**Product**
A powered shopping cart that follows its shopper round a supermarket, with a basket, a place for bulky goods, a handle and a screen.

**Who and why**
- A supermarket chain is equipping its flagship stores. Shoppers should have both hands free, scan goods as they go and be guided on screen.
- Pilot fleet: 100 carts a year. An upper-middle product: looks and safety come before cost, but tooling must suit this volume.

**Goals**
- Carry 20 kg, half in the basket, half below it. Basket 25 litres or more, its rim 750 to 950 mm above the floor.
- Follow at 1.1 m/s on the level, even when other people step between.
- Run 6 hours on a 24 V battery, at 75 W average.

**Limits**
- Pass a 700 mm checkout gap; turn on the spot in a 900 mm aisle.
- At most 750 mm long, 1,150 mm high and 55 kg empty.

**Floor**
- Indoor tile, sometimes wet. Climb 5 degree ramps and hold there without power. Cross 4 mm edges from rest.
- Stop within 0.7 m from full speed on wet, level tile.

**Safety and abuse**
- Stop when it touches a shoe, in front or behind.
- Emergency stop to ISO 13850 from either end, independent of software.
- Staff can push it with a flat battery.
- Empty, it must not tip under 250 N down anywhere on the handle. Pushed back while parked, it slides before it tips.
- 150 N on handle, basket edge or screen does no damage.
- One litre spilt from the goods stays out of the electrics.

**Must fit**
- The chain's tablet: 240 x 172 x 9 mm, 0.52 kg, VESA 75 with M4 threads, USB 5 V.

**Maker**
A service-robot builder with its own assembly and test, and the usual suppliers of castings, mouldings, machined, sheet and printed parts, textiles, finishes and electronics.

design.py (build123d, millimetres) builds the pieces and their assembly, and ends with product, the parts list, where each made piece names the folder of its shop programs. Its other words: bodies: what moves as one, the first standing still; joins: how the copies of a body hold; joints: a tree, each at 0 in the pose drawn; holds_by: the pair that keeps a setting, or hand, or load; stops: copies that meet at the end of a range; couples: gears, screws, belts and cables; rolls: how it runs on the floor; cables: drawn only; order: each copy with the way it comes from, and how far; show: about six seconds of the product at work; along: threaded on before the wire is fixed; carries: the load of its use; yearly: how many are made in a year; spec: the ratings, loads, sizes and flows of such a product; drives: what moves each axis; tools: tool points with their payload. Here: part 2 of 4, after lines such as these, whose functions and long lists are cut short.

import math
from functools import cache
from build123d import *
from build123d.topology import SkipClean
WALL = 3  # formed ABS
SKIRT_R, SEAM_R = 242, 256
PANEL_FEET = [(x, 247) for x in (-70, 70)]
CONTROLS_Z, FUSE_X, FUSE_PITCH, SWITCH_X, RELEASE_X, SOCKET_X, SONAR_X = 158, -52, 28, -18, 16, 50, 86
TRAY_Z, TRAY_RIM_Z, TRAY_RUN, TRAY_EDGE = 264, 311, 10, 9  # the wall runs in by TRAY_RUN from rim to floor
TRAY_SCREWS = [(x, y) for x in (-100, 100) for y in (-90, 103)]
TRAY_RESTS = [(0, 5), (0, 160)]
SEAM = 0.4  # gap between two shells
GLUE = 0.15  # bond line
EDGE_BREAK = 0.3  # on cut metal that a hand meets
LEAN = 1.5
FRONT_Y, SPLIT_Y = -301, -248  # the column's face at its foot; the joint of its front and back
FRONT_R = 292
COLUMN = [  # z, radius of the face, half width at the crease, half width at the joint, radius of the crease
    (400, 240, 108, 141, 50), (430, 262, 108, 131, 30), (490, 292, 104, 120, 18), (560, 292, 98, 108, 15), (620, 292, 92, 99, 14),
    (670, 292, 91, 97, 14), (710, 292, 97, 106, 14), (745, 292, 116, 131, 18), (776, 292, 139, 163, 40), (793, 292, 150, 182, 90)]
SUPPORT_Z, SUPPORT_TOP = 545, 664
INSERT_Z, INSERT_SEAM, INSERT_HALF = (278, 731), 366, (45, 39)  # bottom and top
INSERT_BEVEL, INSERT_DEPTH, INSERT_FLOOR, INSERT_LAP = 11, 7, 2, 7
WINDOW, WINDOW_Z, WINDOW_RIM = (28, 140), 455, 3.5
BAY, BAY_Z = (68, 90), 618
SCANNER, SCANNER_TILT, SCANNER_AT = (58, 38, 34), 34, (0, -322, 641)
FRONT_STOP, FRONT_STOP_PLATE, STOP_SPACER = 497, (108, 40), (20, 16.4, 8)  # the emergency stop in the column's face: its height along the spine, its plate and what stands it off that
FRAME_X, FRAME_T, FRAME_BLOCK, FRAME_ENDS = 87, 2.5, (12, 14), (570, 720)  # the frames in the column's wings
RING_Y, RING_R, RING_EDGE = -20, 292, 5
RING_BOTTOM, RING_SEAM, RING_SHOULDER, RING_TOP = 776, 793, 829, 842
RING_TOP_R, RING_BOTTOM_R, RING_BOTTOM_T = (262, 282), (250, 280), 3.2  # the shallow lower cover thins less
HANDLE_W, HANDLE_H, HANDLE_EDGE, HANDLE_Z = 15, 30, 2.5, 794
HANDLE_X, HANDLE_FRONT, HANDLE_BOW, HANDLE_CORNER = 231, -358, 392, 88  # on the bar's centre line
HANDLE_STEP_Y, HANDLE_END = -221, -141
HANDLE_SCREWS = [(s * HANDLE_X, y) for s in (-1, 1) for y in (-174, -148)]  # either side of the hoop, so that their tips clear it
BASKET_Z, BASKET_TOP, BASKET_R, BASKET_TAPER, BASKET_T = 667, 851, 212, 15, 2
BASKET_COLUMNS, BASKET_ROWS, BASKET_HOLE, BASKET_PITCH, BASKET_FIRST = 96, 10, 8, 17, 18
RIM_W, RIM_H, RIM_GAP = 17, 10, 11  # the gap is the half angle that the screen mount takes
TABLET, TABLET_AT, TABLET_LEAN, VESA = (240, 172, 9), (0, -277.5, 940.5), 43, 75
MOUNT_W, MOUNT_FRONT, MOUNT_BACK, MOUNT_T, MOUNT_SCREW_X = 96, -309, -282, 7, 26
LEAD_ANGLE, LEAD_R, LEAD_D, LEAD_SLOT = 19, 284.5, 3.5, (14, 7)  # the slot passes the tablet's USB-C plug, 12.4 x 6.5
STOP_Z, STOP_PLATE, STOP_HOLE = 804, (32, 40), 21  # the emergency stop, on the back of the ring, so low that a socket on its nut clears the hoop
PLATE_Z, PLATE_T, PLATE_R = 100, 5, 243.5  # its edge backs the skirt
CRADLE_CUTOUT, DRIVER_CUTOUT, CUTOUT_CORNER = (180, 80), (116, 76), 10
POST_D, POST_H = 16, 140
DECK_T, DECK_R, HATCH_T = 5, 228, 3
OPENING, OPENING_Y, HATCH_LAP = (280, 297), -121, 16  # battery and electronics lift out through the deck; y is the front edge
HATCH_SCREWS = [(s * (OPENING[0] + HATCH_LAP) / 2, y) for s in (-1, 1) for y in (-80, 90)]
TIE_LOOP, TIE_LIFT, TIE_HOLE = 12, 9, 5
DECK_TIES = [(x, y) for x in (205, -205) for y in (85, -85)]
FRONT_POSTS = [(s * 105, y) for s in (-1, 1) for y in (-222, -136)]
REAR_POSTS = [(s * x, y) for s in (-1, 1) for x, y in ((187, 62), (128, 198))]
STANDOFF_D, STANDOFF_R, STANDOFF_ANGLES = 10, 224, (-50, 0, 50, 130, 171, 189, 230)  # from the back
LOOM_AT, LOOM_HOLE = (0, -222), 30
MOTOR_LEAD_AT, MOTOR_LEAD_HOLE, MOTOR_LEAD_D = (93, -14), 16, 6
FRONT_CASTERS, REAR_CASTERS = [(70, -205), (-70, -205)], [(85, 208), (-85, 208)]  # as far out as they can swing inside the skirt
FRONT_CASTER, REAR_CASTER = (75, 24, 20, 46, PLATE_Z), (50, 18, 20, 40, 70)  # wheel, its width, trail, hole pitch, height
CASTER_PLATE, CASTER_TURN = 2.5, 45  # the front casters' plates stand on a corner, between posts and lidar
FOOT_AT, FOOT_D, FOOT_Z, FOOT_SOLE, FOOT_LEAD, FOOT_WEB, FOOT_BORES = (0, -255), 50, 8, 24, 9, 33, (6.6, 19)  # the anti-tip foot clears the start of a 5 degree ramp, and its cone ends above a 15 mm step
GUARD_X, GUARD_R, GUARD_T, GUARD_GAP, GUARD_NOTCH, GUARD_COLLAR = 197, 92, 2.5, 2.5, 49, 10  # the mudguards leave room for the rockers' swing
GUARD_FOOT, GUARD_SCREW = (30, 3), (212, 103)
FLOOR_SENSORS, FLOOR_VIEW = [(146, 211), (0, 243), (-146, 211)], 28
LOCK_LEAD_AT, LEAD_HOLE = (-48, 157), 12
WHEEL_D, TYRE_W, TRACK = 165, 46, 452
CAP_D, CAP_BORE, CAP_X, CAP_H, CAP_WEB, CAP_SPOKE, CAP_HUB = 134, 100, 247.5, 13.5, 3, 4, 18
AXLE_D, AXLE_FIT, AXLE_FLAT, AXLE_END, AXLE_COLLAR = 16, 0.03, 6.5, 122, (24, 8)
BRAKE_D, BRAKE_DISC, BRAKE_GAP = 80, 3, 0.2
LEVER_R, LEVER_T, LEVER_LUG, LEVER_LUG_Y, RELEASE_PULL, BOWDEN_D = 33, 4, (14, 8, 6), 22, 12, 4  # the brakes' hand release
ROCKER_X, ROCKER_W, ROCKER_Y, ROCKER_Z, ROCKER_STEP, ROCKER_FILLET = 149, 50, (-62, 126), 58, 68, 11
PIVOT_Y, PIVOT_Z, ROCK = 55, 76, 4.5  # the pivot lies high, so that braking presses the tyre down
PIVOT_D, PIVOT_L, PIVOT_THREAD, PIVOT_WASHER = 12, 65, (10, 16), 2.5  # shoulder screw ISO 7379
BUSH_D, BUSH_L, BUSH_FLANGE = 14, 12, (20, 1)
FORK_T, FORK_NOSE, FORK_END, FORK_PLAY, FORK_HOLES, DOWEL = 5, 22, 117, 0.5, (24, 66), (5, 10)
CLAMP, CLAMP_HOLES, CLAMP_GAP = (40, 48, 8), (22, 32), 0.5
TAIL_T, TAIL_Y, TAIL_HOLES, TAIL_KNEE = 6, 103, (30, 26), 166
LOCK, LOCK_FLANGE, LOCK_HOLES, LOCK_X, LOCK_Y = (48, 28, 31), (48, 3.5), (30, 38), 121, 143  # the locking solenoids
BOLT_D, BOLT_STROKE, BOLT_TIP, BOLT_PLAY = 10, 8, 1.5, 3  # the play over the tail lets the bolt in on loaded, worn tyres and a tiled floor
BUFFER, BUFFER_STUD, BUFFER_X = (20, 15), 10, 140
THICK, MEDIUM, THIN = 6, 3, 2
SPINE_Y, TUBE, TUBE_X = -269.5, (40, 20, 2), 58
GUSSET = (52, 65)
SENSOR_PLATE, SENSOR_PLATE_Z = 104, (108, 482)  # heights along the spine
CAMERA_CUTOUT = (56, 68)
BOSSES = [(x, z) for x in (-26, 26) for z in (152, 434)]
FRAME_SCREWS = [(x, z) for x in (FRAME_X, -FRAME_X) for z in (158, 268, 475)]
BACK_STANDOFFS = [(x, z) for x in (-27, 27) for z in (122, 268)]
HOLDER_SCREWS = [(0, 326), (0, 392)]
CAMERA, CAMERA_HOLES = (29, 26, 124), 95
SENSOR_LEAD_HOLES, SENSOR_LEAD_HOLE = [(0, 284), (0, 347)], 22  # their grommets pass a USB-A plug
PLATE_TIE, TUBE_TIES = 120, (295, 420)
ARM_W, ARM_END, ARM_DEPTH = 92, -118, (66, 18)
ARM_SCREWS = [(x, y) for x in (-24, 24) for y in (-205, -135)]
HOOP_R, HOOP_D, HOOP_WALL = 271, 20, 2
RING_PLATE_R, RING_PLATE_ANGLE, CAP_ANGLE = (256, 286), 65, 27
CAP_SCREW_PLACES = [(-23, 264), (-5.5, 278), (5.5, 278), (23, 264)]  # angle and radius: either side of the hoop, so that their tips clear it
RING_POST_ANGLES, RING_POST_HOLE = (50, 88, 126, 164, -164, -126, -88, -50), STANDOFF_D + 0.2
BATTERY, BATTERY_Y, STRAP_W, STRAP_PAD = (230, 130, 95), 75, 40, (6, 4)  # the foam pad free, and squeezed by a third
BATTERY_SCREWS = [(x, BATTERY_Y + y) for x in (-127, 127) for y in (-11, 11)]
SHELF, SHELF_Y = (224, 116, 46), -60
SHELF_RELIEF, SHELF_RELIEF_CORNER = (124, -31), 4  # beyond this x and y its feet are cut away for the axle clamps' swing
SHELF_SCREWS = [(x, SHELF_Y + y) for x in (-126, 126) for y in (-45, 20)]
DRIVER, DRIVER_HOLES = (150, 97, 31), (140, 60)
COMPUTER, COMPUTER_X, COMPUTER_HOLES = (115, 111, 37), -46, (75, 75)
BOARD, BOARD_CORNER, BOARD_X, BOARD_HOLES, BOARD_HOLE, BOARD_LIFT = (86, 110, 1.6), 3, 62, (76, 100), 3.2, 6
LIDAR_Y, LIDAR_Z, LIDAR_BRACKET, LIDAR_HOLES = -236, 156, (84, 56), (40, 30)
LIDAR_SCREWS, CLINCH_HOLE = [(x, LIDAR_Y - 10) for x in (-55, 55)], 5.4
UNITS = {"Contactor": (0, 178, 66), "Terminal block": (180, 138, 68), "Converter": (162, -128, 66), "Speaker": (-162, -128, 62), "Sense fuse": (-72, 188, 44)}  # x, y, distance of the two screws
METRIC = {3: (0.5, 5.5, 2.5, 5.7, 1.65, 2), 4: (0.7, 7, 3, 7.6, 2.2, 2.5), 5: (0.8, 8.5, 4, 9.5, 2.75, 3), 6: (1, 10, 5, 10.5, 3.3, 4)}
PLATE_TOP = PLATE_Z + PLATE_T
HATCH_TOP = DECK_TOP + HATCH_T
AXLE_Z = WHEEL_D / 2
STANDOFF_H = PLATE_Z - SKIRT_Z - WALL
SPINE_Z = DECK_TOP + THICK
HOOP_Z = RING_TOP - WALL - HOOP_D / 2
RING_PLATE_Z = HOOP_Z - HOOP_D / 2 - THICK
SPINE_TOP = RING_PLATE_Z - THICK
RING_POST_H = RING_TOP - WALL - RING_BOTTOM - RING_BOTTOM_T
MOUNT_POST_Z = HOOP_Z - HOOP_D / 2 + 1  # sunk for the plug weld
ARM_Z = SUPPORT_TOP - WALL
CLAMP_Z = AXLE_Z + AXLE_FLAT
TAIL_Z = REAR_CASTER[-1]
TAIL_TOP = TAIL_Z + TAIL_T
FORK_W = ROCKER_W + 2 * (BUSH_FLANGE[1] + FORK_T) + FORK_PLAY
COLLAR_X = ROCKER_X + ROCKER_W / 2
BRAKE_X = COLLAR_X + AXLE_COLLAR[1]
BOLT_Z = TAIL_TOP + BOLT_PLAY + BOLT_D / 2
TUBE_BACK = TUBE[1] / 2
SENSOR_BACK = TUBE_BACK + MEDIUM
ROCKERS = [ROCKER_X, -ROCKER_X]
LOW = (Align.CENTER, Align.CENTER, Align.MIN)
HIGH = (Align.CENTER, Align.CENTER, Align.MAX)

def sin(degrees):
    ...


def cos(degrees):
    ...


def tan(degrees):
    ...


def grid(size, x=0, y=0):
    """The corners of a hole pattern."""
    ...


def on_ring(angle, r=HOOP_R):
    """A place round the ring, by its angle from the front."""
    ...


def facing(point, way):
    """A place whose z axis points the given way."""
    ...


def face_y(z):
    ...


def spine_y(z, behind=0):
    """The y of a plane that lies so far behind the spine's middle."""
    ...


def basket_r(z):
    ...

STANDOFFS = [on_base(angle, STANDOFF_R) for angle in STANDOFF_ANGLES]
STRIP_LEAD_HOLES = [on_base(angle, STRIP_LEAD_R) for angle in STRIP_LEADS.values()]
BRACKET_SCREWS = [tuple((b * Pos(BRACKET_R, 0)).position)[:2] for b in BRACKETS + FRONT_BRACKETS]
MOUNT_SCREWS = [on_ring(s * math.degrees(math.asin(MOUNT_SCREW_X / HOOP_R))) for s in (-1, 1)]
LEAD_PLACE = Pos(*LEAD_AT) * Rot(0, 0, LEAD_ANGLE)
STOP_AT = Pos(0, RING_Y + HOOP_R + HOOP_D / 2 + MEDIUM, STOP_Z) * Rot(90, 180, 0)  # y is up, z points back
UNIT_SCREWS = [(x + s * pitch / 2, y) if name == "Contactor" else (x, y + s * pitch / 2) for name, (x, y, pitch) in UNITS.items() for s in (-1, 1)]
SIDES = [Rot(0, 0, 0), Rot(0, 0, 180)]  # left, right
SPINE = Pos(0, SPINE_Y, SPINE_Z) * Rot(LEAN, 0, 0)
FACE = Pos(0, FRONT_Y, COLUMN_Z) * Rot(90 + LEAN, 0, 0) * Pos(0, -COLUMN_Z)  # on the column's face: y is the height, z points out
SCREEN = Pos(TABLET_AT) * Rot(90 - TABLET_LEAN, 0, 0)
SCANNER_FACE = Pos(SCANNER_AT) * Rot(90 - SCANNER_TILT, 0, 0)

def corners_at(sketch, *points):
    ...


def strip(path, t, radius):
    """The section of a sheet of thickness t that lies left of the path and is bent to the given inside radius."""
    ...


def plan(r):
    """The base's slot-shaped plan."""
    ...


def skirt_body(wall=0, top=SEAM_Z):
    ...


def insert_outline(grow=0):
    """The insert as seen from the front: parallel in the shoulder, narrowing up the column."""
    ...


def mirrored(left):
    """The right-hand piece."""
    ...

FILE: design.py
def insert_body(face_r, span, lap_span):
    """A length of the insert, on a face of that radius: bevelled rim, flat floor and a flange that laps the shell."""
    back = INSERT_DEPTH + INSERT_FLOOR
    with BuildPart() as body:
        for grow, sunk, (low, high) in ((-0.4, 0, span), (INSERT_LAP, WALL + GLUE, lap_span)):
            with BuildPart():
                with BuildSketch(Plane.XY.offset(1)):
                    add(insert_outline(grow))
                extrude(amount=-back - 2 - bool(sunk))
                with Locations((0, (low + high) / 2, -face_r)):
                    Cylinder(face_r - sunk, high - low, rotation=(90, 0, 0), mode=Mode.INTERSECT)
        for grow, z in ((-INSERT_BEVEL, -INSERT_DEPTH), (1, 1)):
            with BuildSketch(Plane.XY.offset(z)):
                add(insert_outline(grow))
        loft(ruled=True, mode=Mode.SUBTRACT)
        with BuildSketch(Plane.XY.offset(-back)):
            add(insert_outline(-INSERT_BEVEL))
        extrude(amount=-3, mode=Mode.SUBTRACT)
    return body.part


def make_lower_insert():
    with BuildPart() as part:
        add(insert_body(SEAM_R - 12, (INSERT_Z[0] - 20, INSERT_SEAM - 0.4), (INSERT_Z[0] - 20, INSERT_SEAM - 0.4)))
    return part.part


INSERT_BOSSES = [FACE.inverse() * SPINE * facing((x, TUBE_BACK, z), (0, 1, 0)) for x, z in BOSSES]


def make_upper_insert():
    with BuildPart() as part:
        add(insert_body(FRONT_R, (INSERT_SEAM + 0.4, INSERT_Z[1] + 20), (COLUMN[2][0], INSERT_Z[1] + 20)))
        with BuildSketch(Plane.XY.offset(-INSERT_DEPTH)):
            with Locations((0, WINDOW_Z)):
                RectangleRounded(WINDOW[0] + 13, WINDOW[1] + 13, 9)
        extrude(amount=WINDOW_RIM, taper=40)
        with BuildSketch(Plane.XY.offset(WINDOW_RIM - INSERT_DEPTH - 2.5)):  # rebate for the pane
            with Locations((0, WINDOW_Z)):
                RectangleRounded(WINDOW[0] + 0.5, WINDOW[1] + 0.5, 3.25)
        extrude(amount=5, mode=Mode.SUBTRACT)
        with BuildSketch():
            with Locations((0, WINDOW_Z)):
                RectangleRounded(WINDOW[0] - 5, WINDOW[1] - 8, 2)
            with Locations((0, BAY_Z)):
                RectangleRounded(*BAY, 5)
        extrude(amount=-20, mode=Mode.SUBTRACT)
        with Locations(*INSERT_BOSSES):
            Cylinder(10 / 2, -INSERT_BOSSES[0].position.Z - INSERT_DEPTH - 1, align=HIGH)
            Cylinder(5 / 2, 10, align=HIGH, mode=Mode.SUBTRACT)
    return part.part


def make_window():
    """Tinted pane in front of the depth camera."""
    with BuildPart() as part:
        with BuildSketch():
            RectangleRounded(*WINDOW, 3)
        extrude(amount=2)
    return part.part


SCANNER_SCREWS = [SCANNER_FACE * Pos(x, 0, -SCANNER[2] - 3) * Rot(180, 0, 0) for x in (-20, 20)]


def make_scanner_holder():
    """Bright wedge that leans the barcode scanner out of the bay."""
    half = SCANNER[1] / 2 + 3
    top, tip = [tuple((SCANNER_FACE * Pos(0, s * half)).position)[1:] for s in (1, -1)]
    bottom = BAY_Z - BAY[1] / 2 + 2
    with BuildPart() as part:
        with BuildSketch(Plane.YZ):
            Polygon(top, tip, (tip[0], tip[1] - 6), (face_y(bottom) + 3, bottom), (spine_y(bottom, TUBE_BACK), bottom), (spine_y(top[1], TUBE_BACK), top[1]), align=None)
        extrude(amount=BAY[0] / 2 - 2, both=True)
        with Locations(SCANNER_FACE):
            Box(SCANNER[0] + 0.6, SCANNER[1] + 0.6, SCANNER[2], align=HIGH, mode=Mode.SUBTRACT)
            Cylinder(SENSOR_LEAD_HOLE / 2 - 2, 80, align=HIGH, mode=Mode.SUBTRACT)  # way for the lead with its plug
        with Locations(*[(s * 20, spine_y(bottom, TUBE_BACK), bottom + 3) for s in (-1, 1)]):  # pockets
            Box(18, 52, 22, align=LOW, mode=Mode.SUBTRACT)
        with Locations(*SCANNER_SCREWS):
            Cylinder(3.4 / 2, 4, align=HIGH, mode=Mode.SUBTRACT)
            Cylinder(7 / 2, 40, align=LOW, mode=Mode.SUBTRACT)
        with Locations(*[SPINE * facing((x, TUBE_BACK, z), (0, 1, 0)) for x, z in HOLDER_SCREWS]):
            Cylinder(5 / 2, 10, align=HIGH, mode=Mode.SUBTRACT)
        with Locations(SPINE * facing((0, TUBE_BACK, SENSOR_LEAD_HOLES[1][1]), (0, 1, 0))):  # room for the grommet
            Cylinder(SENSOR_LEAD_HOLE / 2 + 2, 2.5, align=HIGH, mode=Mode.SUBTRACT)
    return part.part


# Ring, handle, basket and screen

RING_TOP_PATH = [(RING_R, RING_SEAM - 1), (RING_R - 1, RING_SHOULDER), (RING_TOP_R[1], RING_TOP), (RING_TOP_R[0], RING_TOP)]
RING_BOTTOM_PATH = [(RING_BOTTOM_R[0], RING_BOTTOM), (RING_BOTTOM_R[1], RING_BOTTOM), (RING_R + 3, RING_SEAM + 4)]
RING_AXIS = Axis((0, RING_Y, 0), (0, 0, 1))
RING_SECTION = Plane((0, RING_Y, 0), x_dir=(0, 1, 0), z_dir=(1, 0, 0))
HANDLE_SLOT, LEAD_DEPTH = HANDLE_W + 2, 16


def make_ring_top():
    with BuildPart() as part:
        with BuildSketch(RING_SECTION):
            add(strip(RING_TOP_PATH, WALL, RING_EDGE))
        revolve(axis=RING_AXIS)
        split(bisect_by=Plane.XY.offset(RING_SEAM + 0.2))
        with Locations(*[(s * HANDLE_X, HANDLE_STEP_Y, RING_PLATE_Z + 1) for s in (-1, 1)]):
            Box(HANDLE_SLOT, 50, 30, align=(Align.CENTER, Align.MIN, Align.MAX), mode=Mode.SUBTRACT)
        with BuildSketch(Plane.XY.offset(RING_TOP)):
            with Locations(*map(on_ring, RING_POST_ANGLES)):
                Circle(5 / 2)
            with Locations(*MOUNT_SCREWS):
                Circle(STANDOFF_D / 2 + 0.5)
        extrude(amount=-WALL - 1, mode=Mode.SUBTRACT)
        with BuildSketch(Plane.XY.offset(RING_TOP)):
            with Locations(LEAD_PLACE):
                SlotOverall(*LEAD_SLOT)
        extrude(amount=-LEAD_DEPTH, mode=Mode.SUBTRACT)
        with Locations(STOP_AT):
            Cylinder(STOP_HOLE / 2, 20, align=LOW, mode=Mode.SUBTRACT)
            Box(STOP_HOLE, STOP_HOLE, 20, align=(Align.CENTER, Align.MAX, Align.MIN), mode=Mode.SUBTRACT)
    return part.part


def make_ring_bottom():
    """Its ends stop against the back of the column."""
    with BuildPart() as part:
        with BuildSketch(RING_SECTION):
            add(strip(RING_BOTTOM_PATH, RING_BOTTOM_T, RING_EDGE))
        revolve(axis=RING_AXIS)
        split(bisect_by=Plane.XY.offset(RING_SEAM - 0.3), keep=Keep.BOTTOM)
        split(bisect_by=Plane.XZ.offset(-SPLIT_Y - 0.5), keep=Keep.BOTTOM)
        with BuildSketch(Plane.XY.offset(RING_BOTTOM)):
            with Locations(*map(on_ring, RING_POST_ANGLES)):
                Circle(5 / 2)
        extrude(amount=WALL + 1, mode=Mode.SUBTRACT)
    return part.part


HANDLE_TURN = math.degrees(math.asin((HANDLE_X - HANDLE_CORNER) / (HANDLE_BOW - HANDLE_CORNER)))  # half the angle of the bow
HANDLE_CORNER_Y = HANDLE_FRONT + HANDLE_BOW - (HANDLE_BOW - HANDLE_CORNER) * cos(HANDLE_TURN)
HANDLE_BENDS = [(HANDLE_CORNER, 90 - HANDLE_TURN), (HANDLE_BOW, 2 * HANDLE_TURN), (HANDLE_CORNER, 90 - HANDLE_TURN)]


def make_handle():
    """Flat bar, bent on the flat; its stepped ends are screwed under the ring plate."""
    start = Plane((-HANDLE_X, HANDLE_END, HANDLE_H / 2), x_dir=(1, 0, 0), z_dir=(0, -1, 0))
    with BuildPart() as part:
        with BuildLine(Plane.XY.offset(HANDLE_H / 2)) as path:
            line = Line((-HANDLE_X, HANDLE_END), (-HANDLE_X, HANDLE_CORNER_Y))
            for radius, angle in HANDLE_BENDS:
                line = JernArc(line @ 1, line % 1, radius, angle)
            Line(line @ 1, (HANDLE_X, HANDLE_END))
        with BuildSketch(start):
            RectangleRounded(HANDLE_W, HANDLE_H, HANDLE_EDGE)
        sweep(path=path.wire())
        with Locations((0, HANDLE_STEP_Y, RING_PLATE_Z - HANDLE_Z)):
            Box(3 * HANDLE_X, 100, HANDLE_H, align=(Align.CENTER, Align.MIN, Align.MIN), mode=Mode.SUBTRACT)
        with Locations(*[(x, y, HANDLE_H) for x, y in HANDLE_SCREWS]):
            Hole(6.6 / 2)
    return part.part


def make_left_cuff():
    """White sleeve where the handle runs into the ring."""
    inner, outer = HANDLE_X - HANDLE_W / 2 - 2, HANDLE_X + HANDLE_W / 2 + 2
    with BuildPart() as part:
        with BuildSketch(Plane.XY.offset(HANDLE_Z)):
            Polygon((inner, HANDLE_STEP_Y + 0.3), (outer, HANDLE_STEP_Y + 0.3), (outer + 2, HANDLE_STEP_Y + 22), (outer + 12, HANDLE_STEP_Y + 52), (inner, HANDLE_STEP_Y + 52), align=None)
            with Locations((0, RING_Y)):
                Circle(RING_R + 0.5, mode=Mode.SUBTRACT)
        extrude(amount=HANDLE_H + 1)
        with Locations((HANDLE_X, HANDLE_STEP_Y, RING_PLATE_Z + GLUE)):
            Box(HANDLE_W + 0.5, 60, HANDLE_H, align=(Align.CENTER, Align.MIN, Align.MAX), mode=Mode.SUBTRACT)
    return part.part


def make_right_cuff():
    return mirrored(make_left_cuff())


def basket_holes():
    """Where each hole enters the basket's outside, with z pointing out."""
    slants = [BASKET_FIRST + BASKET_PITCH * row for row in range(BASKET_ROWS)]
    return [Rot(0, 0, 360 * (k + 0.5) / BASKET_COLUMNS) * Pos(BASKET_R + s * sin(BASKET_TAPER), 0, s * cos(BASKET_TAPER)) * Rot(0, 90 + BASKET_TAPER, 0)
            for k in range(BASKET_COLUMNS) for s in slants]


def make_basket():
    """Rolled from a perforated blank; the seam lies at the front and is welded and dressed. Mouth and foot are chamfered; the holes' edges are brushed round to 0.2 and drawn square"""
    sectors = 12
    with BuildPart() as sector:
        with BuildSketch(Plane.XZ) as wall:
            add(strip([(BASKET_R, 0), (basket_r(BASKET_TOP), BASKET_TOP - BASKET_Z)], BASKET_T, 0))
            chamfer(wall.vertices(), EDGE_BREAK)
        revolve(axis=Axis.Z, revolution_arc=360 / sectors)
        with Locations(*basket_holes()[:BASKET_COLUMNS * BASKET_ROWS // sectors]):
            Cylinder(BASKET_HOLE / 2, 3 * BASKET_T, mode=Mode.SUBTRACT)
    with BuildPart() as part:
        with PolarLocations(0, sectors), SkipClean():
            add(sector.part, clean=False)
    return part.part


def make_basket_floor():
    """Welded into the basket's foot; the corner weld is dressed round"""
    with BuildPart() as part:
        Cylinder(BASKET_R - BASKET_T, BASKET_T, align=LOW)
    return part.part


RIM_R = basket_r(BASKET_TOP) + 0.1
RIM_SECTION = [(0, 0), (5, 0), (5, 3), (14.5, 3), (14.5, 0), (RIM_W, 0), (RIM_W, 3.5), (13, 7.5), (7, RIM_H), (0, RIM_H)]  # the groove clears the ring's screws


def make_basket_rim():
    """Rolled section, welded round the mouth and open at the screen mount."""
    with BuildPart() as part:
        with BuildSketch(Plane.XZ.rotated((0, 0, RIM_GAP - 90))):
            with Locations((RIM_R, 0)):
                Polygon(*RIM_SECTION, align=None)
        revolve(axis=Axis.Z, revolution_arc=360 - 2 * RIM_GAP)
    return part.part


def make_basket_pad():
    """Rubber between support and basket"""
    with BuildPart() as part:
        with BuildSketch():
            with Locations((0, ARM_END + 4)):
                RectangleRounded(ARM_W, 106, 12, align=(Align.CENTER, Align.MAX))
            with Locations(*ARM_SCREWS):
                Circle(10 / 2, mode=Mode.SUBTRACT)
        extrude(amount=BASKET_Z - SUPPORT_TOP)
    return part.part


MOUNT_WEB = 4
MOUNT_SEAT = MOUNT_POST_Z + RING_POST_H + MOUNT_WEB
TABLET_SCREWS = [SCREEN * Pos(x, y, -TABLET[2] - MOUNT_T) * Rot(180, 0, 0) for x, y in grid((VESA, VESA))]


def make_screen_mount():
    """Red foot, which sits on two posts of the ring frame, and the plate that takes the tablet on VESA 75."""
    def behind(up, depth):
        return tuple((SCREEN * Pos(0, up, -TABLET[2] - depth)).position)[1:]
    nose = (MOUNT_FRONT, behind(0, 0)[1] + (MOUNT_FRONT - behind(0, 0)[0]) / tan(TABLET_LEAN))
    with BuildPart() as part:
        with BuildSketch(Plane.YZ):
            Polygon((MOUNT_FRONT, RING_SHOULDER + 5), (MOUNT_BACK, RING_SHOULDER + 5), (MOUNT_BACK, RING_TOP + 40), behind(0, MOUNT_T + 3), behind(MOUNT_W / 2, MOUNT_T), behind(MOUNT_W / 2, 0), nose, align=None)
        extrude(amount=MOUNT_W / 2, both=True)
        fillet(part.edges().filter_by(Axis.Z).group_by(Axis.Y)[0], 3)
        with BuildSketch(RING_SECTION):
            Polygon((0, RING_SEAM), *[(r + SEAM, z + SEAM) for r, z in RING_TOP_PATH[:3]], (0, RING_TOP + SEAM), align=None)
        revolve(axis=RING_AXIS, mode=Mode.SUBTRACT)
        with Locations((0, MOUNT_FRONT + 4, RING_TOP + 4)):  # pocket
            Box(34, 40, 42, align=(Align.CENTER, Align.MIN, Align.MIN), mode=Mode.SUBTRACT)
        with Locations(SCREEN * Pos(0, 12)):
            Box(50, 46, 60, mode=Mode.SUBTRACT)
        with Locations(*TABLET_SCREWS):
            Cylinder(4.5 / 2, MOUNT_T, align=HIGH, mode=Mode.SUBTRACT)
            Cylinder(9 / 2, 30, align=LOW, mode=Mode.SUBTRACT)
        with Locations(*[(x, y, MOUNT_SEAT) for x, y in MOUNT_SCREWS]):
            Cylinder(4.5 / 2, MOUNT_WEB, align=HIGH, mode=Mode.SUBTRACT)
            Cylinder(8.5 / 2, 100, align=LOW, mode=Mode.SUBTRACT)
            with Locations((0, 0, -MOUNT_WEB)):
                Cylinder(STANDOFF_D / 2 + 0.3, RING_POST_H, align=HIGH, mode=Mode.SUBTRACT)
    return part.part


def make_wheel_cap():
    """Bright dish with three spokes, piloted on the motor's boss."""
    bore = CAP_BORE / 2 + 0.1
    with BuildPart() as part:
        with BuildSketch(Plane.XZ):
            Polygon((0, CAP_H - CAP_WEB), (bore, CAP_H - CAP_WEB), (bore, 0.5), (bore + 0.5, 0), (CAP_D / 2, 0), (CAP_D / 2, 6), (bore + 4, CAP_H), (0, CAP_H), align=None)
        revolve(axis=Axis.Z)
        extrude(cap_windows(), amount=CAP_H, mode=Mode.SUBTRACT)
        with Locations((0, 0, CAP_H)):
            Hole(5.5 / 2)
    return part.part


def cap_windows():
    with BuildSketch() as outline:
        Circle(CAP_BORE / 2 - 1.5)
        Circle(CAP_HUB / 2, mode=Mode.SUBTRACT)
        with PolarLocations(0, 3):
            Rectangle(CAP_D, CAP_SPOKE, align=(Align.MIN, Align.CENTER), mode=Mode.SUBTRACT)
        fillet(outline.vertices(), 3.5)
    return outline.sketch


def make_tablet():
    """The glass lies at z = 0."""
    width, height, thick = TABLET
    with BuildPart() as part:
        with BuildSketch():
            RectangleRounded(width, height, 12)
        extrude(amount=-thick)
        fillet(part.faces().sort_by(Axis.Z)[0].edges(), 5)
        chamfer(part.faces().sort_by(Axis.Z)[-1].edges(), 0.8)
        with BuildSketch():
            Rectangle(212, 132)
            with Locations((0, height / 2 - 9)):
                Circle(2)
        extrude(amount=-0.3, mode=Mode.SUBTRACT)
        with Locations(*[(x, y, -thick) for x, y in grid((VESA, VESA))]):
            Cylinder(4 / 2, 6.5, align=LOW, mode=Mode.SUBTRACT)
    return part.part


# Chassis and rockers


def flat_plate(thickness, outline, holes):
    """A flat piece with round holes, given as (diameter, places)."""
    with BuildPart() as part:
        with BuildSketch():
            add(outline)
            for d, places in holes:
                with Locations(*places):
                    Circle(d / 2, mode=Mode.SUBTRACT)
        extrude(amount=thickness)
    return part.part


def bent_sheet(path, thickness, width):
    """A strip bent along the path in XZ, to an inside radius of one thickness."""
    with BuildPart() as part:
        with BuildSketch(Plane.XZ):
            add(strip(path, thickness, thickness))
        extrude(amount=width / 2, both=True)
    return part.part


def hat(inside, height, foot, t):
    """The underside of a bridge with two feet."""
    half = [(inside / 2, height - t), (inside / 2, 0), (foot, 0)]
    return [(-x, z) for x, z in half[::-1]] + half


CASTER_PLATES = [Pos(x, y, PLATE_Z) * Rot(0, 0, CASTER_TURN) for x, y in FRONT_CASTERS]
CASTER_SCREWS = [tuple((plate * Pos(hole)).position)[:2] for plate in CASTER_PLATES for hole in grid(2 * [FRONT_CASTER[3]])]
REAR_CASTER_SCREWS = [p for place in REAR_CASTERS for p in grid(2 * [REAR_CASTER[3]], *place)]
FORK_Y = (PIVOT_Y - FORK_NOSE + FORK_END) / 2
FORK_SCREWS = [p for x in ROCKERS for p in grid(FORK_HOLES, x, FORK_Y)]
FORK_DOWELS = [FORK_Y - FORK_HOLES[1] / 2, FORK_Y + FORK_HOLES[1] / 2]
DOWELS = [(x, y) for x in ROCKERS for y in FORK_DOWELS]
CLAMP_SCREWS = [p for x in ROCKERS for p in grid(CLAMP_HOLES, x)]
TAIL_SCREWS = [p for x in ROCKERS for p in grid(TAIL_HOLES, x, TAIL_Y)]
BUFFER_REACH = ((PLATE_Z - BUFFER[1] - PIVOT_Z) * cos(ROCK) - (TAIL_TOP - PIVOT_Z)) / sin(ROCK) - BUFFER[0] / 2  # nose and tail meet them at the ends of the swing
BUFFERS = [(x, PIVOT_Y + s * BUFFER_REACH) for x in (BUFFER_X, -BUFFER_X) for s in (-1, 1)]
DRIVER_SCREWS = grid(DRIVER_HOLES, 0, SHELF_Y)
POSTS = FRONT_POSTS + REAR_POSTS
MOTOR_LEAD_HOLES = [(s * MOTOR_LEAD_AT[0], MOTOR_LEAD_AT[1]) for s in (1, -1)]
LEAD_HOLES = [LOCK_LEAD_AT, *STRIP_LEAD_HOLES]
LOCK_SCREWS = [p for s in (1, -1) for p in grid(LOCK_HOLES, s * (LOCK_X - LOCK[0] / 2), LOCK_Y)]
GUARD_SCREWS = grid([2 * v for v in GUARD_SCREW])
BASE_TAPS = [(6, [*BUFFERS, FOOT_AT]), (5, CASTER_SCREWS), (4, BATTERY_SCREWS + SHELF_SCREWS + DRIVER_SCREWS + UNIT_SCREWS + LOCK_SCREWS + GUARD_SCREWS)]
DECK_TAPS = [(4, BRACKET_SCREWS + HATCH_SCREWS)]


def make_base_plate():
    speaker = UNITS["Speaker"][:2]
    with BuildSketch() as outline:
        add(plan(PLATE_R))
        with Locations(*SIDES):
            for x, length, corner in (((TRACK - TYRE_W) / 2 - 5, WHEEL_D + 15, 8), (BRAKE_X - 3, BRAKE_D + 8, 4), (ROCKER_X - ROCKER_W / 2, CLAMP[1] + 14, 4)):  # for tyre, brake and axle clamp
                with Locations((x, 0)):
                    RectangleRounded(80, length, corner, align=(Align.MIN, Align.CENTER), mode=Mode.SUBTRACT)
        for y, size in ((BATTERY_Y, CRADLE_CUTOUT), (SHELF_Y, DRIVER_CUTOUT)):  # the aluminium floors of cradle and driver shut these, and give their heat to the air below
            with Locations((0, y)):
                RectangleRounded(*size, CUTOUT_CORNER, mode=Mode.SUBTRACT)
    grille = [speaker, *((speaker[0] + 13 * cos(a), speaker[1] + 13 * sin(a)) for a in range(0, 360, 60))]
    holes = [(6.6, POSTS + FORK_SCREWS), (DOWEL[0] + 0.2, DOWELS), (4.5, STANDOFFS + PANEL_FEET + LIDAR_SCREWS), (MOTOR_LEAD_HOLE, MOTOR_LEAD_HOLES), (8, grille),
             (LEAD_HOLE, LEAD_HOLES), (PANEL_PARTS["Floor sensor"][0] + 0.5, FLOOR_SENSORS)]
    return flat_plate(PLATE_T, outline.sketch, holes + BASE_TAPS)


def make_mudguard():
    """Hood over the tyre, out to the skirt, with an inner wall and a collar round the brake: what the tread throws stays out of the electrics."""
    axle = Plane((GUARD_X, 0, AXLE_Z), x_dir=(0, 1, 0), z_dir=(1, 0, 0))
    with BuildPart() as part:
        with BuildSketch(axle):
            Circle(GUARD_R + GUARD_T)
        extrude(amount=SEAM_R - GUARD_X)
        with BuildSketch(axle):
            Circle(GUARD_NOTCH + GUARD_T)
        extrude(amount=-GUARD_COLLAR)
        with BuildSketch(Plane.XY.offset(PLATE_TOP)):
            with Locations((GUARD_SCREW[0], 0)):
                RectangleRounded(GUARD_FOOT[0], 2 * GUARD_SCREW[1] + 14, 4)
                with GridLocations(0, 2 * GUARD_SCREW[1], 1, 2):
                    Circle(4.5 / 2, mode=Mode.SUBTRACT)
        extrude(amount=GUARD_FOOT[1])
        with BuildSketch(axle.offset(GUARD_T)):
            Circle(GUARD_R)
        extrude(amount=SEAM_R, mode=Mode.SUBTRACT)
        with BuildSketch(axle):
            Circle(GUARD_NOTCH)
        extrude(amount=2 * GUARD_COLLAR, both=True, mode=Mode.SUBTRACT)
        split(bisect_by=Plane.XY.offset(PLATE_TOP))
        add(skirt_body(WALL + GUARD_GAP), mode=Mode.INTERSECT)
    return part.part


def make_anti_tip_foot():
    """Hangs just off the floor, ahead of the front casters, and takes the weight of a shopper who leans on the handle; its cone rides up an edge."""
    length, (hole, bore) = PLATE_Z - FOOT_Z, FOOT_BORES
    with BuildPart() as part:
        with BuildSketch(Plane.XZ):
            Polygon((0, 0), (FOOT_SOLE / 2, 0), (FOOT_D / 2, FOOT_LEAD), (FOOT_D / 2, length), (0, length), align=None)
        revolve(axis=Axis.Z)
        with Locations(Rot(180, 0, 0)):
            CounterBoreHole(hole / 2, bore / 2, length - FOOT_WEB)
    return part.part


def make_deck():
    with BuildSketch() as outline:
        add(plan(DECK_R))
        with Locations((0, OPENING_Y)):
            RectangleRounded(*OPENING, 8, align=(Align.CENTER, Align.MIN), mode=Mode.SUBTRACT)
    return flat_plate(DECK_T, outline.sketch, [(6.6, POSTS), (TIE_HOLE, DECK_TIES), (LOOM_HOLE - 4, [LOOM_AT]), *DECK_TAPS])


def make_deck_hatch():
    """Closes the deck and carries the tray."""
    with BuildSketch() as outline:
        with Locations((0, OPENING_Y - 2.5)):
            RectangleRounded(OPENING[0] + 2 * HATCH_LAP, OPENING[1] + HATCH_LAP, 12, align=(Align.CENTER, Align.MIN))
    return flat_plate(HATCH_T, outline.sketch, [(4.5, HATCH_SCREWS + TRAY_SCREWS + TRAY_RESTS)])


def pillar(d, length, thread, depth, hexagon=True):
    """A pillar, d across its flats or round, with a tapped hole in each end; with no depth, tapped right through."""
    pitch, r = METRIC[thread][0], d / 2 / (cos(30) if hexagon else 1)
    with BuildPart() as part:
        Cylinder(r + 0.1 * hexagon, length, align=LOW)
        chamfer(part.edges().filter_by(GeomType.CIRCLE), r + 0.1 * hexagon - d / 2 + 0.5)
        if hexagon:
            with BuildSketch():
                RegularPolygon(r, 6)
            extrude(amount=length, mode=Mode.INTERSECT)
        with Locations(Pos(0, 0, length), Rot(180, 0, 0)):
            Hole(thread / 2, depth or length)
            if depth:
                Hole((thread - pitch) / 2, depth + 3 * pitch)
    return part.part


DECK_POST = (POST_D, POST_H, 6, 14)
COVER_STANDOFF = (STANDOFF_D, STANDOFF_H, 4, 12)
RING_POST = (STANDOFF_D, RING_POST_H, 4, 12, False)
TRAY_SPACER = (POST_D, TRAY_Z - HATCH_TOP, 4, 0)


def make_deck_post():
    return pillar(*DECK_POST)


def make_cover_standoff():
    return pillar(*COVER_STANDOFF)


def make_ring_post():
    """Welded through the hoop: eight carry the ring's covers, two the screen mount."""
    return pillar(*RING_POST)


def make_tray_spacer():
    return pillar(*TRAY_SPACER)


def tube(outer, inner, length):
    with BuildPart() as part:
        Cylinder(outer / 2, length, align=LOW)
        Hole(inner / 2)
    return part.part

def rocker_outline():
    """The rocker as seen from the side: nose, saddle for axle and pivot, and the step for the tail."""
    (nose, end), saddle, top = ROCKER_Y, CLAMP[1] / 2, CLAMP_Z - CLAMP_GAP
    with BuildSketch() as outline:
        Polygon((nose, ROCKER_Z), (end, ROCKER_Z), (end, TAIL_Z), (ROCKER_STEP, TAIL_Z), (ROCKER_STEP, top), (-saddle, top), (-saddle, TAIL_TOP), (nose, TAIL_TOP), align=None)
        fillet(corners_at(outline, (ROCKER_STEP, TAIL_Z), (-saddle, TAIL_TOP)), ROCKER_FILLET)
    return outline.sketch


ROCKER_BORES = [(AXLE_D, 0, AXLE_Z), (BUSH_D, PIVOT_Y, PIVOT_Z)]  # both H7, reamed in one set-up, which sets the wheel's toe


def make_rocker():
    with BuildPart() as part:
        with BuildSketch(Plane.YZ):
            add(rocker_outline())
        extrude(amount=ROCKER_W / 2, both=True)
        for d, y, z in ROCKER_BORES:
            with Locations(*[facing((s * ROCKER_W / 2, y, z), (s, 0, 0)) for s in (-1, 1)]):
                CounterSinkHole(d / 2, d / 2 + 0.5, counter_sink_angle=90)
        with Locations(*[(x, y, CLAMP_Z) for x, y in grid(CLAMP_HOLES) + grid(TAIL_HOLES, 0, TAIL_Y)]):
            Hole(6.6 / 2)
    return part.part


TAIL_TAPS = [(6, TAIL_SCREWS[:4]), (5, REAR_CASTER_SCREWS[:4])]


def make_rocker_tail():
    """Carries the rear caster; drawn for the left side, and turned over for the right."""
    (x, y), half = REAR_CASTERS[0], REAR_CASTER[3] / 2 + 7
    inner, front = COLLAR_X - ROCKER_W, 2 * TAIL_Y - ROCKER_Y[1]
    with BuildSketch() as outline:
        Polygon((inner, front), (COLLAR_X, front), (COLLAR_X, TAIL_KNEE), (x + half, y + half), (x - half, y + half), (x - half, y - half), (inner, TAIL_KNEE), align=None)
        fillet(outline.vertices(), 5)
    return flat_plate(TAIL_T, outline.sketch, TAIL_TAPS)


FORK_PATH = [(FORK_W / 2, PIVOT_Z - FORK_NOSE - 1), (FORK_W / 2, PLATE_Z), (-FORK_W / 2, PLATE_Z), (-FORK_W / 2, PIVOT_Z - FORK_NOSE - 1)]
DOWEL_SEAT = DOWEL[0] - 0.02


def make_rocker_fork():
    """Dowelled under the base plate; the pivot's holes are reamed in line."""
    with BuildPart() as part:
        add(bent_sheet(FORK_PATH, FORK_T, 2 * FORK_END + 10))
        with BuildSketch(Plane.YZ):
            front, heel, foot = PIVOT_Y - FORK_NOSE, PLATE_Z - 4 * FORK_T, (PIVOT_Y + FORK_NOSE * sin(25), PIVOT_Z - FORK_NOSE * cos(25))
            with BuildLine():
                Polyline(foot, (FORK_END, heel), (FORK_END, PLATE_Z), (front, PLATE_Z), (front, PIVOT_Z))
                ThreePointArc((front, PIVOT_Z), (PIVOT_Y, PIVOT_Z - FORK_NOSE), foot)
            make_face()
        extrude(amount=FORK_W, both=True, mode=Mode.INTERSECT)
        with Locations(facing((FORK_W / 2, PIVOT_Y, PIVOT_Z), (1, 0, 0))):
            Hole(PIVOT_D / 2)
        for d, places in ((6, grid(FORK_HOLES, 0, FORK_Y)), (DOWEL_SEAT, [(0, y) for y in FORK_DOWELS])):
            with Locations(*[(x, y, PLATE_Z) for x, y in places]):
                Hole(d / 2, FORK_T)
    return part.part


def make_axle_clamp():
    """Bears on the axle's flat and stands clear of the rocker; with its screws at 3 N m it holds four times the motor's peak torque."""
    with BuildSketch() as outline:
        Rectangle(*CLAMP[:2])
    return flat_plate(CLAMP[2], outline.sketch, [(6, grid(CLAMP_HOLES))])


CRADLE_PATH = [(-BATTERY[1] / 2 - THIN - 2, 26), (-BATTERY[1] / 2 - THIN - 2, 0), (BATTERY[1] / 2 + THIN + 2, 0), (BATTERY[1] / 2 + THIN + 2, 26)]
STRAP_FOOT = BATTERY_SCREWS[-1][0] + 9
STRAP_PATH = hat(BATTERY[0] + 1, BATTERY[2] + STRAP_PAD[1] + THIN, STRAP_FOOT, THIN)
SHELF_PATH = hat(SHELF[0] - 2 * THIN, SHELF[2], SHELF_SCREWS[-1][0] + 9, THIN)
LIDAR_PATH = hat(LIDAR_BRACKET[0] - 2 * THIN, LIDAR_Z - PLATE_TOP, LIDAR_SCREWS[-1][0] + 9, THIN)


def make_battery_cradle():
    with BuildPart() as part:
        add(bent_sheet(CRADLE_PATH, THIN, BATTERY[0] - 20))
        with BuildSketch():
            RectangleRounded(STRAP_W + 10, 2 * STRAP_FOOT, 5)
        extrude(amount=THIN)
        with BuildSketch():
            with Locations(*[(y - BATTERY_Y, x) for x, y in BATTERY_SCREWS]):
                Circle(4.5 / 2)
        extrude(amount=THIN, mode=Mode.SUBTRACT)
    return part.part


def make_battery_strap():
    with BuildPart() as part:
        add(bent_sheet(STRAP_PATH, THIN, STRAP_W))
        with Locations(*[(x, y - BATTERY_Y, THIN) for x, y in BATTERY_SCREWS]):
            Hole(5 / 2, THIN)
    return part.part


def make_battery_pad():
    with BuildPart() as part:
        Box(BATTERY[0] - 30, STRAP_W - 4, STRAP_PAD[0], align=LOW)
    return part.part


STANDOFF_HOLE = 4.2
BOARD_SCREWS = grid(BOARD_HOLES, BOARD_X, SHELF_Y)
COMPUTER_SCREWS = grid(COMPUTER_HOLES, COMPUTER_X, SHELF_Y)


def make_electronics_bracket():
    """Bridges the motor driver and carries computer and controller board."""
    with BuildPart() as part:
        add(bent_sheet(SHELF_PATH, THIN, SHELF[1]))
        with BuildSketch():
            with Locations((SHELF_RELIEF[0], SHELF_RELIEF[1] - SHELF_Y)):
                RectangleRounded(*CLAMP[:2], SHELF_RELIEF_CORNER, align=(Align.MIN, Align.MIN))
            mirror(about=Plane.YZ)
        extrude(amount=THIN, mode=Mode.SUBTRACT)
        for d, places, z in ((5, SHELF_SCREWS, THIN), (4.5, COMPUTER_SCREWS, SHELF[2]), (STANDOFF_HOLE, BOARD_SCREWS, SHELF[2])):
            with Locations(*[(x, y - SHELF_Y, z) for x, y in places]):
                Hole(d / 2, THIN)
    return part.part


def make_lidar_bracket():
    """Screwed from under the base plate, so that the lidar comes out through the hatch."""
    with BuildPart() as part:
        add(bent_sheet(LIDAR_PATH, THIN, LIDAR_BRACKET[1]))
        for d, places, z in ((CLINCH_HOLE, LIDAR_SCREWS, THIN), (3.4, grid(LIDAR_HOLES, 0, LIDAR_Y), LIDAR_Z - PLATE_TOP)):
            with Locations(*[(x, y - LIDAR_Y, z) for x, y in places]):
                Hole(d / 2, THIN)
    return part.part


def make_controller_board():
    with BuildSketch() as outline:
        RectangleRounded(*BOARD[:2], BOARD_CORNER)
    return flat_plate(BOARD[2], outline.sketch, [(BOARD_HOLE, grid(BOARD_HOLES))])


# Spine and ring frame

SPINE_L = (SPINE_TOP - SPINE_Z) / cos(LEAN)
CAP_SCREWS = [on_ring(*place) for place in CAP_SCREW_PLACES]
RING_PLATE_TAPS = [(6, CAP_SCREWS + HANDLE_SCREWS)]


def make_spine_foot():
    with BuildSketch() as outline:
        add(plan(SEAM_R - 8))
        with Locations((0, FRONT_POSTS[-1][1] + 12)):
            Rectangle(2 * FRONT_POSTS[-1][0] + 24, 160, align=(Align.CENTER, Align.MAX), mode=Mode.INTERSECT)
        with Locations((0, FRONT_POSTS[-1][1] + 48)):
            RectangleRounded(150, 94, 25, align=(Align.CENTER, Align.MAX), mode=Mode.SUBTRACT)
        fillet(outline.vertices().group_by(Axis.Y)[-1], 8)
    return flat_plate(THICK, outline.sketch, [(6.6, FRONT_POSTS), (LOOM_HOLE + 8, [LOOM_AT])])


def make_spine_tube():
    """Both ends are sawn to the column's lean."""
    width, depth, wall = TUBE
    with BuildPart() as part:
        with BuildSketch(Plane.XY.offset(-1)):
            RectangleRounded(width, depth, 2 * wall)
            RectangleRounded(width - 2 * wall, depth - 2 * wall, wall, mode=Mode.SUBTRACT)
        extrude(amount=SPINE_L + 2)
        for z, keep in ((0, Keep.TOP), (SPINE_L, Keep.BOTTOM)):
            split(bisect_by=Plane((0, 0, z), z_dir=(0, sin(LEAN), cos(LEAN))), keep=keep)
        with Locations(*[facing((0, TUBE_BACK, z), (0, 1, 0)) for z in TUBE_TIES]):
            Hole(TIE_HOLE / 2, wall)
    return part.part


def make_spine_gusset():
    run, rise = GUSSET
    top = -rise * tan(LEAN)
    with BuildSketch() as outline:
        Polygon((5, 0), (run, 0), (run, 6), (top + 6, rise), (top, rise), (-5 * tan(LEAN), 5), align=None)
    return flat_plate(MEDIUM, outline.sketch, [])


CAMERA_Z = (WINDOW_Z - SPINE_Z) / cos(LEAN)
CAMERA_SCREWS = [(0, CAMERA_Z + s * CAMERA_HOLES / 2) for s in (-1, 1)]


def make_sensor_plate():
    """Ties the two tubes and carries camera, scanner and both column covers."""
    low, high = SENSOR_PLATE_Z
    with BuildSketch() as outline:
        with Locations((0, low)):
            RectangleRounded(SENSOR_PLATE, high - low, 5, align=(Align.CENTER, Align.MIN))
        with Locations(*[(0, z) for _, z in FRAME_SCREWS[:3]]):  # ears for the column's frames
            RectangleRounded(2 * FRAME_X + FRAME_BLOCK[1], FRAME_BLOCK[1], 3)
        with Locations((0, CAMERA_Z)):
            RectangleRounded(*CAMERA_CUTOUT, CUTOUT_CORNER, mode=Mode.SUBTRACT)
        with Locations(*BOSSES, *FRAME_SCREWS):  # the column is set to the shoulder on shims
            SlotOverall(6.5, 4.5, rotation=90, mode=Mode.SUBTRACT)
    return flat_plate(MEDIUM, outline.sketch, [(4.5, BACK_STANDOFFS + HOLDER_SCREWS + CAMERA_SCREWS), (SENSOR_LEAD_HOLE, SENSOR_LEAD_HOLES), (TIE_HOLE, [(0, PLATE_TIE)])])


ARM_PATH = [(ARM_W / 2, ARM_Z - ARM_DEPTH[0]), (ARM_W / 2, ARM_Z), (-ARM_W / 2, ARM_Z), (-ARM_W / 2, ARM_Z - ARM_DEPTH[0])]


def make_support_arm():
    """Tapered channel under the basket."""
    root, low = spine_y(ARM_Z, SENSOR_BACK), ARM_Z - ARM_DEPTH[0]
    with BuildPart() as part:
        add(bent_sheet(ARM_PATH, MEDIUM, -2 * root + 10))
        with BuildSketch(Plane.YZ):
            Polygon((root, ARM_Z), (spine_y(low, SENSOR_BACK), low), (root + 20, low), (ARM_END, ARM_Z - ARM_DEPTH[1]), (ARM_END, ARM_Z), align=None)
        extrude(amount=ARM_W, both=True, mode=Mode.INTERSECT)
        with Locations(*[(x, y, ARM_Z) for x, y in ARM_SCREWS]):
            Hole(3 / 2, MEDIUM)
    return part.part


def crescent(angle):
    """A length of the ring's plan, with a notch for the tablet's lead."""
    with BuildSketch() as outline:
        with Locations((0, RING_Y)):
            Circle(RING_PLATE_R[1])
            Circle(RING_PLATE_R[0], mode=Mode.SUBTRACT)
        Polygon((0, RING_Y), on_ring(-angle, 2 * RING_R), on_ring(0, 2 * RING_R), on_ring(angle, 2 * RING_R), align=None, mode=Mode.INTERSECT)
        fillet(outline.vertices(), 4)
        with Locations(LEAD_PLACE * Pos(0, -3)):
            RectangleRounded(LEAD_SLOT[0] + 1, LEAD_SLOT[1] + 7, 3, mode=Mode.SUBTRACT)
    return outline.sketch


def make_spine_cap():
    return flat_plate(THICK, crescent(CAP_ANGLE), [(6.6, CAP_SCREWS)])


def make_ring_plate():
    """Stitch welded under the hoop, between its threads; takes spine and handle."""
    passing = [on_ring(a) for a in RING_POST_ANGLES if abs(a) < RING_PLATE_ANGLE]
    return flat_plate(THICK, crescent(RING_PLATE_ANGLE), [(STANDOFF_D + 1, passing), *RING_PLATE_TAPS])


def make_stop_plate():
    """Welded to the back of the hoop, so that a blow on the emergency stop goes into steel."""
    with BuildSketch() as outline:
        with Locations((0, HOOP_Z + 2 - STOP_Z)):
            RectangleRounded(*STOP_PLATE, 2, align=(Align.CENTER, Align.MAX))
    return flat_plate(MEDIUM, outline.sketch, [(PANEL_PARTS["Emergency stop"][0] + 0.3, [(0, 0)])])


def make_front_stop_plate():
    """Welded across the spine's tubes, so that a blow on the front emergency stop goes into steel too."""
    with BuildSketch() as outline:
        RectangleRounded(*FRONT_STOP_PLATE, 2)
    return flat_plate(MEDIUM, outline.sketch, [(PANEL_PARTS["Emergency stop"][0] + 0.3, [(0, 0)])])


def make_stop_spacer():
    return tube(*STOP_SPACER)


HOOP_HOLES = [(x, y - RING_Y) for x, y in (*map(on_ring, RING_POST_ANGLES), *MOUNT_SCREWS)]
HOOP_ARC = 359.9  # the butt weld lies at the front, on the ring plate


def make_ring_hoop():
    with BuildPart() as part:
        with BuildSketch(Plane.XZ.rotated((0, 0, -90))):
            with Locations((HOOP_R, 0)):
                Circle(HOOP_D / 2)
                Circle(HOOP_D / 2 - HOOP_WALL, mode=Mode.SUBTRACT)
        revolve(axis=Axis.Z, revolution_arc=HOOP_ARC)
        with Locations(*HOOP_HOLES):
            Cylinder(RING_POST_HOLE / 2, 2 * HOOP_D, mode=Mode.SUBTRACT)
    return part.part


# Bought units

DRUM_D, AIR_GAP_D, MOTOR_BEARING = 140, 111, (15, 32, 9)
BEARING_AT = (-21, 13)
BOSS_Z = CAP_X + CAP_H - CAP_WEB - TRACK / 2


def make_motor_stator():
    """Hollow axle with a flat and a collar that stops on the rocker, and the 27 wound teeth."""
    end, collar, shank = AXLE_END - TRACK / 2, COLLAR_X - TRACK / 2, (AXLE_D - AXLE_FIT) / 2
    with BuildPart() as part:
        with Locations((0, 0, -1.5)):
            Cylinder(AIR_GAP_D / 2 - 0.5, 20)
            with PolarLocations(AIR_GAP_D / 2, 27):
                Box(28, 4, 20, mode=Mode.SUBTRACT)
        with BuildSketch(Plane.XZ):
            Polygon((0, 0), (0, BEARING_AT[1] + MOTOR_BEARING[2]), (MOTOR_BEARING[0] / 2, BEARING_AT[1] + MOTOR_BEARING[2]), (MOTOR_BEARING[0] / 2, BEARING_AT[0]),
                    (shank, BEARING_AT[0]), (shank, end + 1), (shank - 1, end), (4.5, end), (4.5, -12), (0, -12), align=None)
        revolve(axis=Axis.Z)
        with Locations((-AXLE_FLAT, 0, end)):
            Box(5, AXLE_D, collar - end, align=(Align.MAX, Align.CENTER, Align.MIN), mode=Mode.SUBTRACT)
        with Locations((0, 0, collar)):
            add(tube(AXLE_COLLAR[0], 2 * AXLE_FLAT, AXLE_COLLAR[1]))
    return part.part


BRAKE_AT, DISC_AT = BRAKE_X - TRACK / 2, BEARING_AT[0] - BRAKE_DISC


def make_brake_magnet():
    """Coil, springs and armature, fixed on the axle; drawn released. The sheath of the release cable seats on either lug."""
    with BuildPart() as part:
        Cylinder(BRAKE_D / 2, DISC_AT - BRAKE_GAP - BRAKE_AT, align=LOW)
        Hole((AXLE_D - AXLE_FIT) / 2)
        with Locations(*[(3 - LEVER_R, s * LEVER_LUG_Y) for s in (-1, 1)]):
            Box(*LEVER_LUG, align=HIGH)
        with Locations((-LEVER_R, 0, -LEVER_LUG[2] / 2)):
            Cylinder(BOWDEN_D / 2 + 0.1, BRAKE_D, rotation=(90, 0, 0), mode=Mode.SUBTRACT)
    return part.part


def make_brake_lever():
    """Turned either way, its ball ramps draw the armature off the disc and open a switch; the brake's springs bring it back."""
    with BuildPart() as part:
        with BuildSketch(Plane.XY.offset(-0.2)):
            Circle(AXLE_COLLAR[0] / 2 + 4)
        extrude(amount=0.4 - AXLE_COLLAR[1])
        with BuildSketch(Plane.XY.offset(-LEVER_LUG[2] / 2)):
            with Locations((-LEVER_R / 2, 0)):
                SlotCenterToCenter(LEVER_R, 8)
        extrude(amount=LEVER_T / 2, both=True)
        Hole(AXLE_COLLAR[0] / 2 + 0.05)
    return part.part


def plunger(d, tip, depth, collar, play=0, stroke=0):
    """A rod along z with a collar at its inner end; with play and stroke, the room that it slides in."""
    with BuildPart() as body:
        with Locations((0, 0, -depth)):
            Cylinder(d / 2 + play, tip + depth, align=LOW)
            Cylinder(d / 2 + 2 + play, collar + stroke, align=LOW)
    return body.part


BOLT = (BOLT_D, BOLT_TIP, LOCK[0] - 6, 20)
KNOB_ROD = (8, 10, 26, 6)


def make_lock_solenoid():
    """The bolt leaves along z; y is up."""
    length, width, height = LOCK
    with BuildPart() as part:
        with Locations((0, PLATE_Z - BOLT_Z)):
            for size in ((width, height), LOCK_FLANGE):
                Box(*size, length, align=(Align.CENTER, Align.MAX, Align.MAX))
        with Locations(*[(x, PLATE_Z - BOLT_Z, z) for z, x in grid(LOCK_HOLES, -length / 2)]):
            Cylinder(4.5 / 2, 2 * LOCK_FLANGE[1], rotation=(90, 0, 0), mode=Mode.SUBTRACT)
        add(plunger(*BOLT, 0.05, BOLT_STROKE), mode=Mode.SUBTRACT)
    return part.part


def make_lock_bolt():
    with BuildPart() as part:
        add(plunger(*BOLT))
        chamfer(part.edges().sort_by(Axis.Z)[-1], 1)
    return part.part


def make_brake_disc():
    return tube(BRAKE_D - 2, MOTOR_BEARING[1] + 4, BRAKE_DISC)


def make_motor_rotor():
    """Magnet drum with its two side covers and the boss for the cap."""
    inner, outer, seat = BEARING_AT[0], BEARING_AT[1] + MOTOR_BEARING[2], MOTOR_BEARING[1] / 2
    with BuildPart() as part:
        with BuildSketch(Plane.XZ):
            Polygon((seat, inner), (DRUM_D / 2, inner), (DRUM_D / 2, -inner), (CAP_BORE / 2, -inner), (CAP_BORE / 2, BOSS_Z - 0.5), (CAP_BORE / 2 - 0.5, BOSS_Z), (5 / 2, BOSS_Z),
                    (5 / 2, outer + 2), (0, outer + 2), (0, outer + 1), (seat, outer + 1), (seat, 13), (AIR_GAP_D / 2, 13), (AIR_GAP_D / 2, -16), (seat + 4, -16), (seat + 4, -12.5), (seat, -12.5), align=None)
        revolve(axis=Axis.Z)
    return part.part


def make_motor_bearing():
    return tube(MOTOR_BEARING[1], MOTOR_BEARING[0] + 0.06, MOTOR_BEARING[2])


def make_tyre():
    with BuildPart() as part:
        with BuildSketch(Plane.XZ) as section:
            with Locations((DRUM_D / 2, 0)):
                Rectangle((WHEEL_D - DRUM_D) / 2, TYRE_W, align=(Align.MIN, Align.CENTER))
            fillet(section.vertices().group_by(Axis.X)[-1], 10)
            with Locations((WHEEL_D / 2, -7), (WHEEL_D / 2, 7)):
                Rectangle(4, 2, mode=Mode.SUBTRACT)
        revolve(axis=Axis.Z)
    return part.part


def make_caster_plate(caster):
    holes = caster[3]
    with BuildPart() as part:
        with BuildSketch():
            RectangleRounded(holes + 14, holes + 14, 6)
            with GridLocations(holes, holes, 2, 2):
                Circle(5.5 / 2, mode=Mode.SUBTRACT)
        extrude(amount=-CASTER_PLATE)
        Cylinder(holes / 2 - 2, 9, align=HIGH)
        Cylinder(6, 16, align=HIGH)
        with Locations((0, 0, -15.1)):
            Cylinder(10, 3, align=HIGH)
    return part.part


def make_caster_fork(caster):
    wheel, width, trail, holes, height = caster
    drop = height - wheel / 2
    with BuildPart() as part:
        with BuildSketch(Plane.YZ):
            Polygon((-12, -12), (12, -12), (trail + 8, -drop), (trail - 7, -drop - 3), align=None)
            with Locations((trail, -drop)):
                Circle(9)
        extrude(amount=width / 2 + 4.5, both=True)
        Box(width + 4, 100, 2 * height, mode=Mode.SUBTRACT)
        with Locations((0, 0, -9.05)):
            Cylinder(holes / 2 - 1, 6, align=HIGH)
            Hole(6.05, 6)
        with Locations((0, trail, -drop)):
            Cylinder(4, width + 11, rotation=(0, 90, 0))
    return part.part


def make_caster_wheel(caster):
    wheel, width = caster[:2]
    with BuildPart() as part:
        Cylinder(wheel / 2, width)
        fillet(part.edges().filter_by(GeomType.CIRCLE), 7)
        Cylinder(9, width + 3.6)
        Hole(4.05)
    return part.part


def make_bush():
    """Sold oversize for an H7 seat and drawn as pressed in"""
    with BuildPart() as part:
        Cylinder(BUSH_FLANGE[0] / 2, BUSH_FLANGE[1], align=LOW)
        Cylinder(BUSH_D / 2, BUSH_L - BUSH_FLANGE[1], align=HIGH)
        Hole(PIVOT_D / 2 + 0.02)
    return part.part


def make_buffer():
    """The stud points up from z = 0."""
    with BuildPart() as part:
        Cylinder(BUFFER[0] / 2, BUFFER[1], align=HIGH)
        Cylinder(6 / 2, BUFFER_STUD, align=LOW)
    return part.part


def make_battery():
    with BuildPart() as part:
        Box(*BATTERY, align=LOW)
        fillet(part.edges().filter_by(Axis.Z), 6)
        with Locations(*[(x, BATTERY[1] / 2, 74) for x in (-80, SOCKET_X, 80)]):  # keyed sockets
            Box(16, 8, 10)
    return part.part


def make_driver():
    length, width, height = DRIVER
    with BuildPart() as part:
        Box(length, width, 3, align=LOW)
        Box(length - 24, width - 8, height, align=LOW)
        with Locations((0, 0, 16)):  # motor plugs at the ends, supply and CAN in front
            Box(length - 16, 30, 12)
            with Locations((25, -width / 2 + 4, 0)):
                Box(60, 8, 12)
        with Locations(*[(x, y, 3) for x, y in grid(DRIVER_HOLES)]):
            Hole(4.5 / 2, 3)
    return part.part


def make_computer():
    with BuildPart() as part:
        Box(*COMPUTER, align=LOW)
        fillet(part.edges().filter_by(Axis.Z), 8)
        with Locations((0, 0, COMPUTER[2])), GridLocations(8, 0, 11, 1):  # cooling fins
            Box(4, COMPUTER[1], 10, mode=Mode.SUBTRACT)
        with Locations((0, -COMPUTER[1] / 2, 16)), GridLocations(14, 0, 7, 1):  # sockets
            Box(11, 2, 6)
        with GridLocations(*COMPUTER_HOLES, 2, 2):
            Cylinder(4 / 2, 8, align=LOW, mode=Mode.SUBTRACT)
    return part.part


def make_lidar():
    with BuildPart() as part:
        Cylinder(35, 21, align=LOW)
        Cylinder(32, 40, align=LOW)
        fillet(part.edges().sort_by(Axis.Z)[-1], 4)
        with Locations((0, 34, 10)):
            Box(14, 8, 8)
        with GridLocations(*LIDAR_HOLES, 2, 2):
            Cylinder(3 / 2, 6, align=LOW, mode=Mode.SUBTRACT)
    return part.part


UNIT_SIZES = {"Contactor": (40, 44, 42), "Terminal block": (30, 50, 22), "Converter": (50, 48, 20), "Speaker": (50, 48, 22), "Sense fuse": (16, 30, 24)}
UNIT_TERMINALS = {"Contactor": [(0, -12), (0, 12), (-13, 0)], "Terminal block": [(x, y) for x in (-8, 8) for y in (-18, -6, 6, 18)],
                  "Converter": [(-7, 12), (7, -12)], "Speaker": [(0, 5), (0, -5)], "Sense fuse": [(0, 9), (0, -9)]}


def make_unit(name):
    """A boxed unit on a flange with two holes, its terminals on top."""
    pitch = UNITS[name][2]
    with BuildPart() as part:
        with BuildSketch():
            SlotCenterToCenter(pitch, 14, rotation=90)
            with GridLocations(0, pitch, 1, 2):
                Circle(4.5 / 2, mode=Mode.SUBTRACT)
        extrude(amount=3)
        with BuildSketch():
            RectangleRounded(*UNIT_SIZES[name][:2], 23 if name == "Speaker" else 3)
        extrude(amount=UNIT_SIZES[name][2])
        with Locations(*UNIT_TERMINALS[name]):
            Cylinder(3.5, UNIT_SIZES[name][2] + 4, align=LOW)
    return part.part


def make_panel_part(d, length, head):
    """A threaded barrel behind a head of the given profile; the panel's face is z = 0."""
    with BuildPart() as part:
        with BuildSketch(Plane.XZ):
            Polygon((0, -length), (d / 2, -length), (d / 2, 0), *head, (0, head[-1][1]), align=None)
        revolve(axis=Axis.Z)
    return part.part
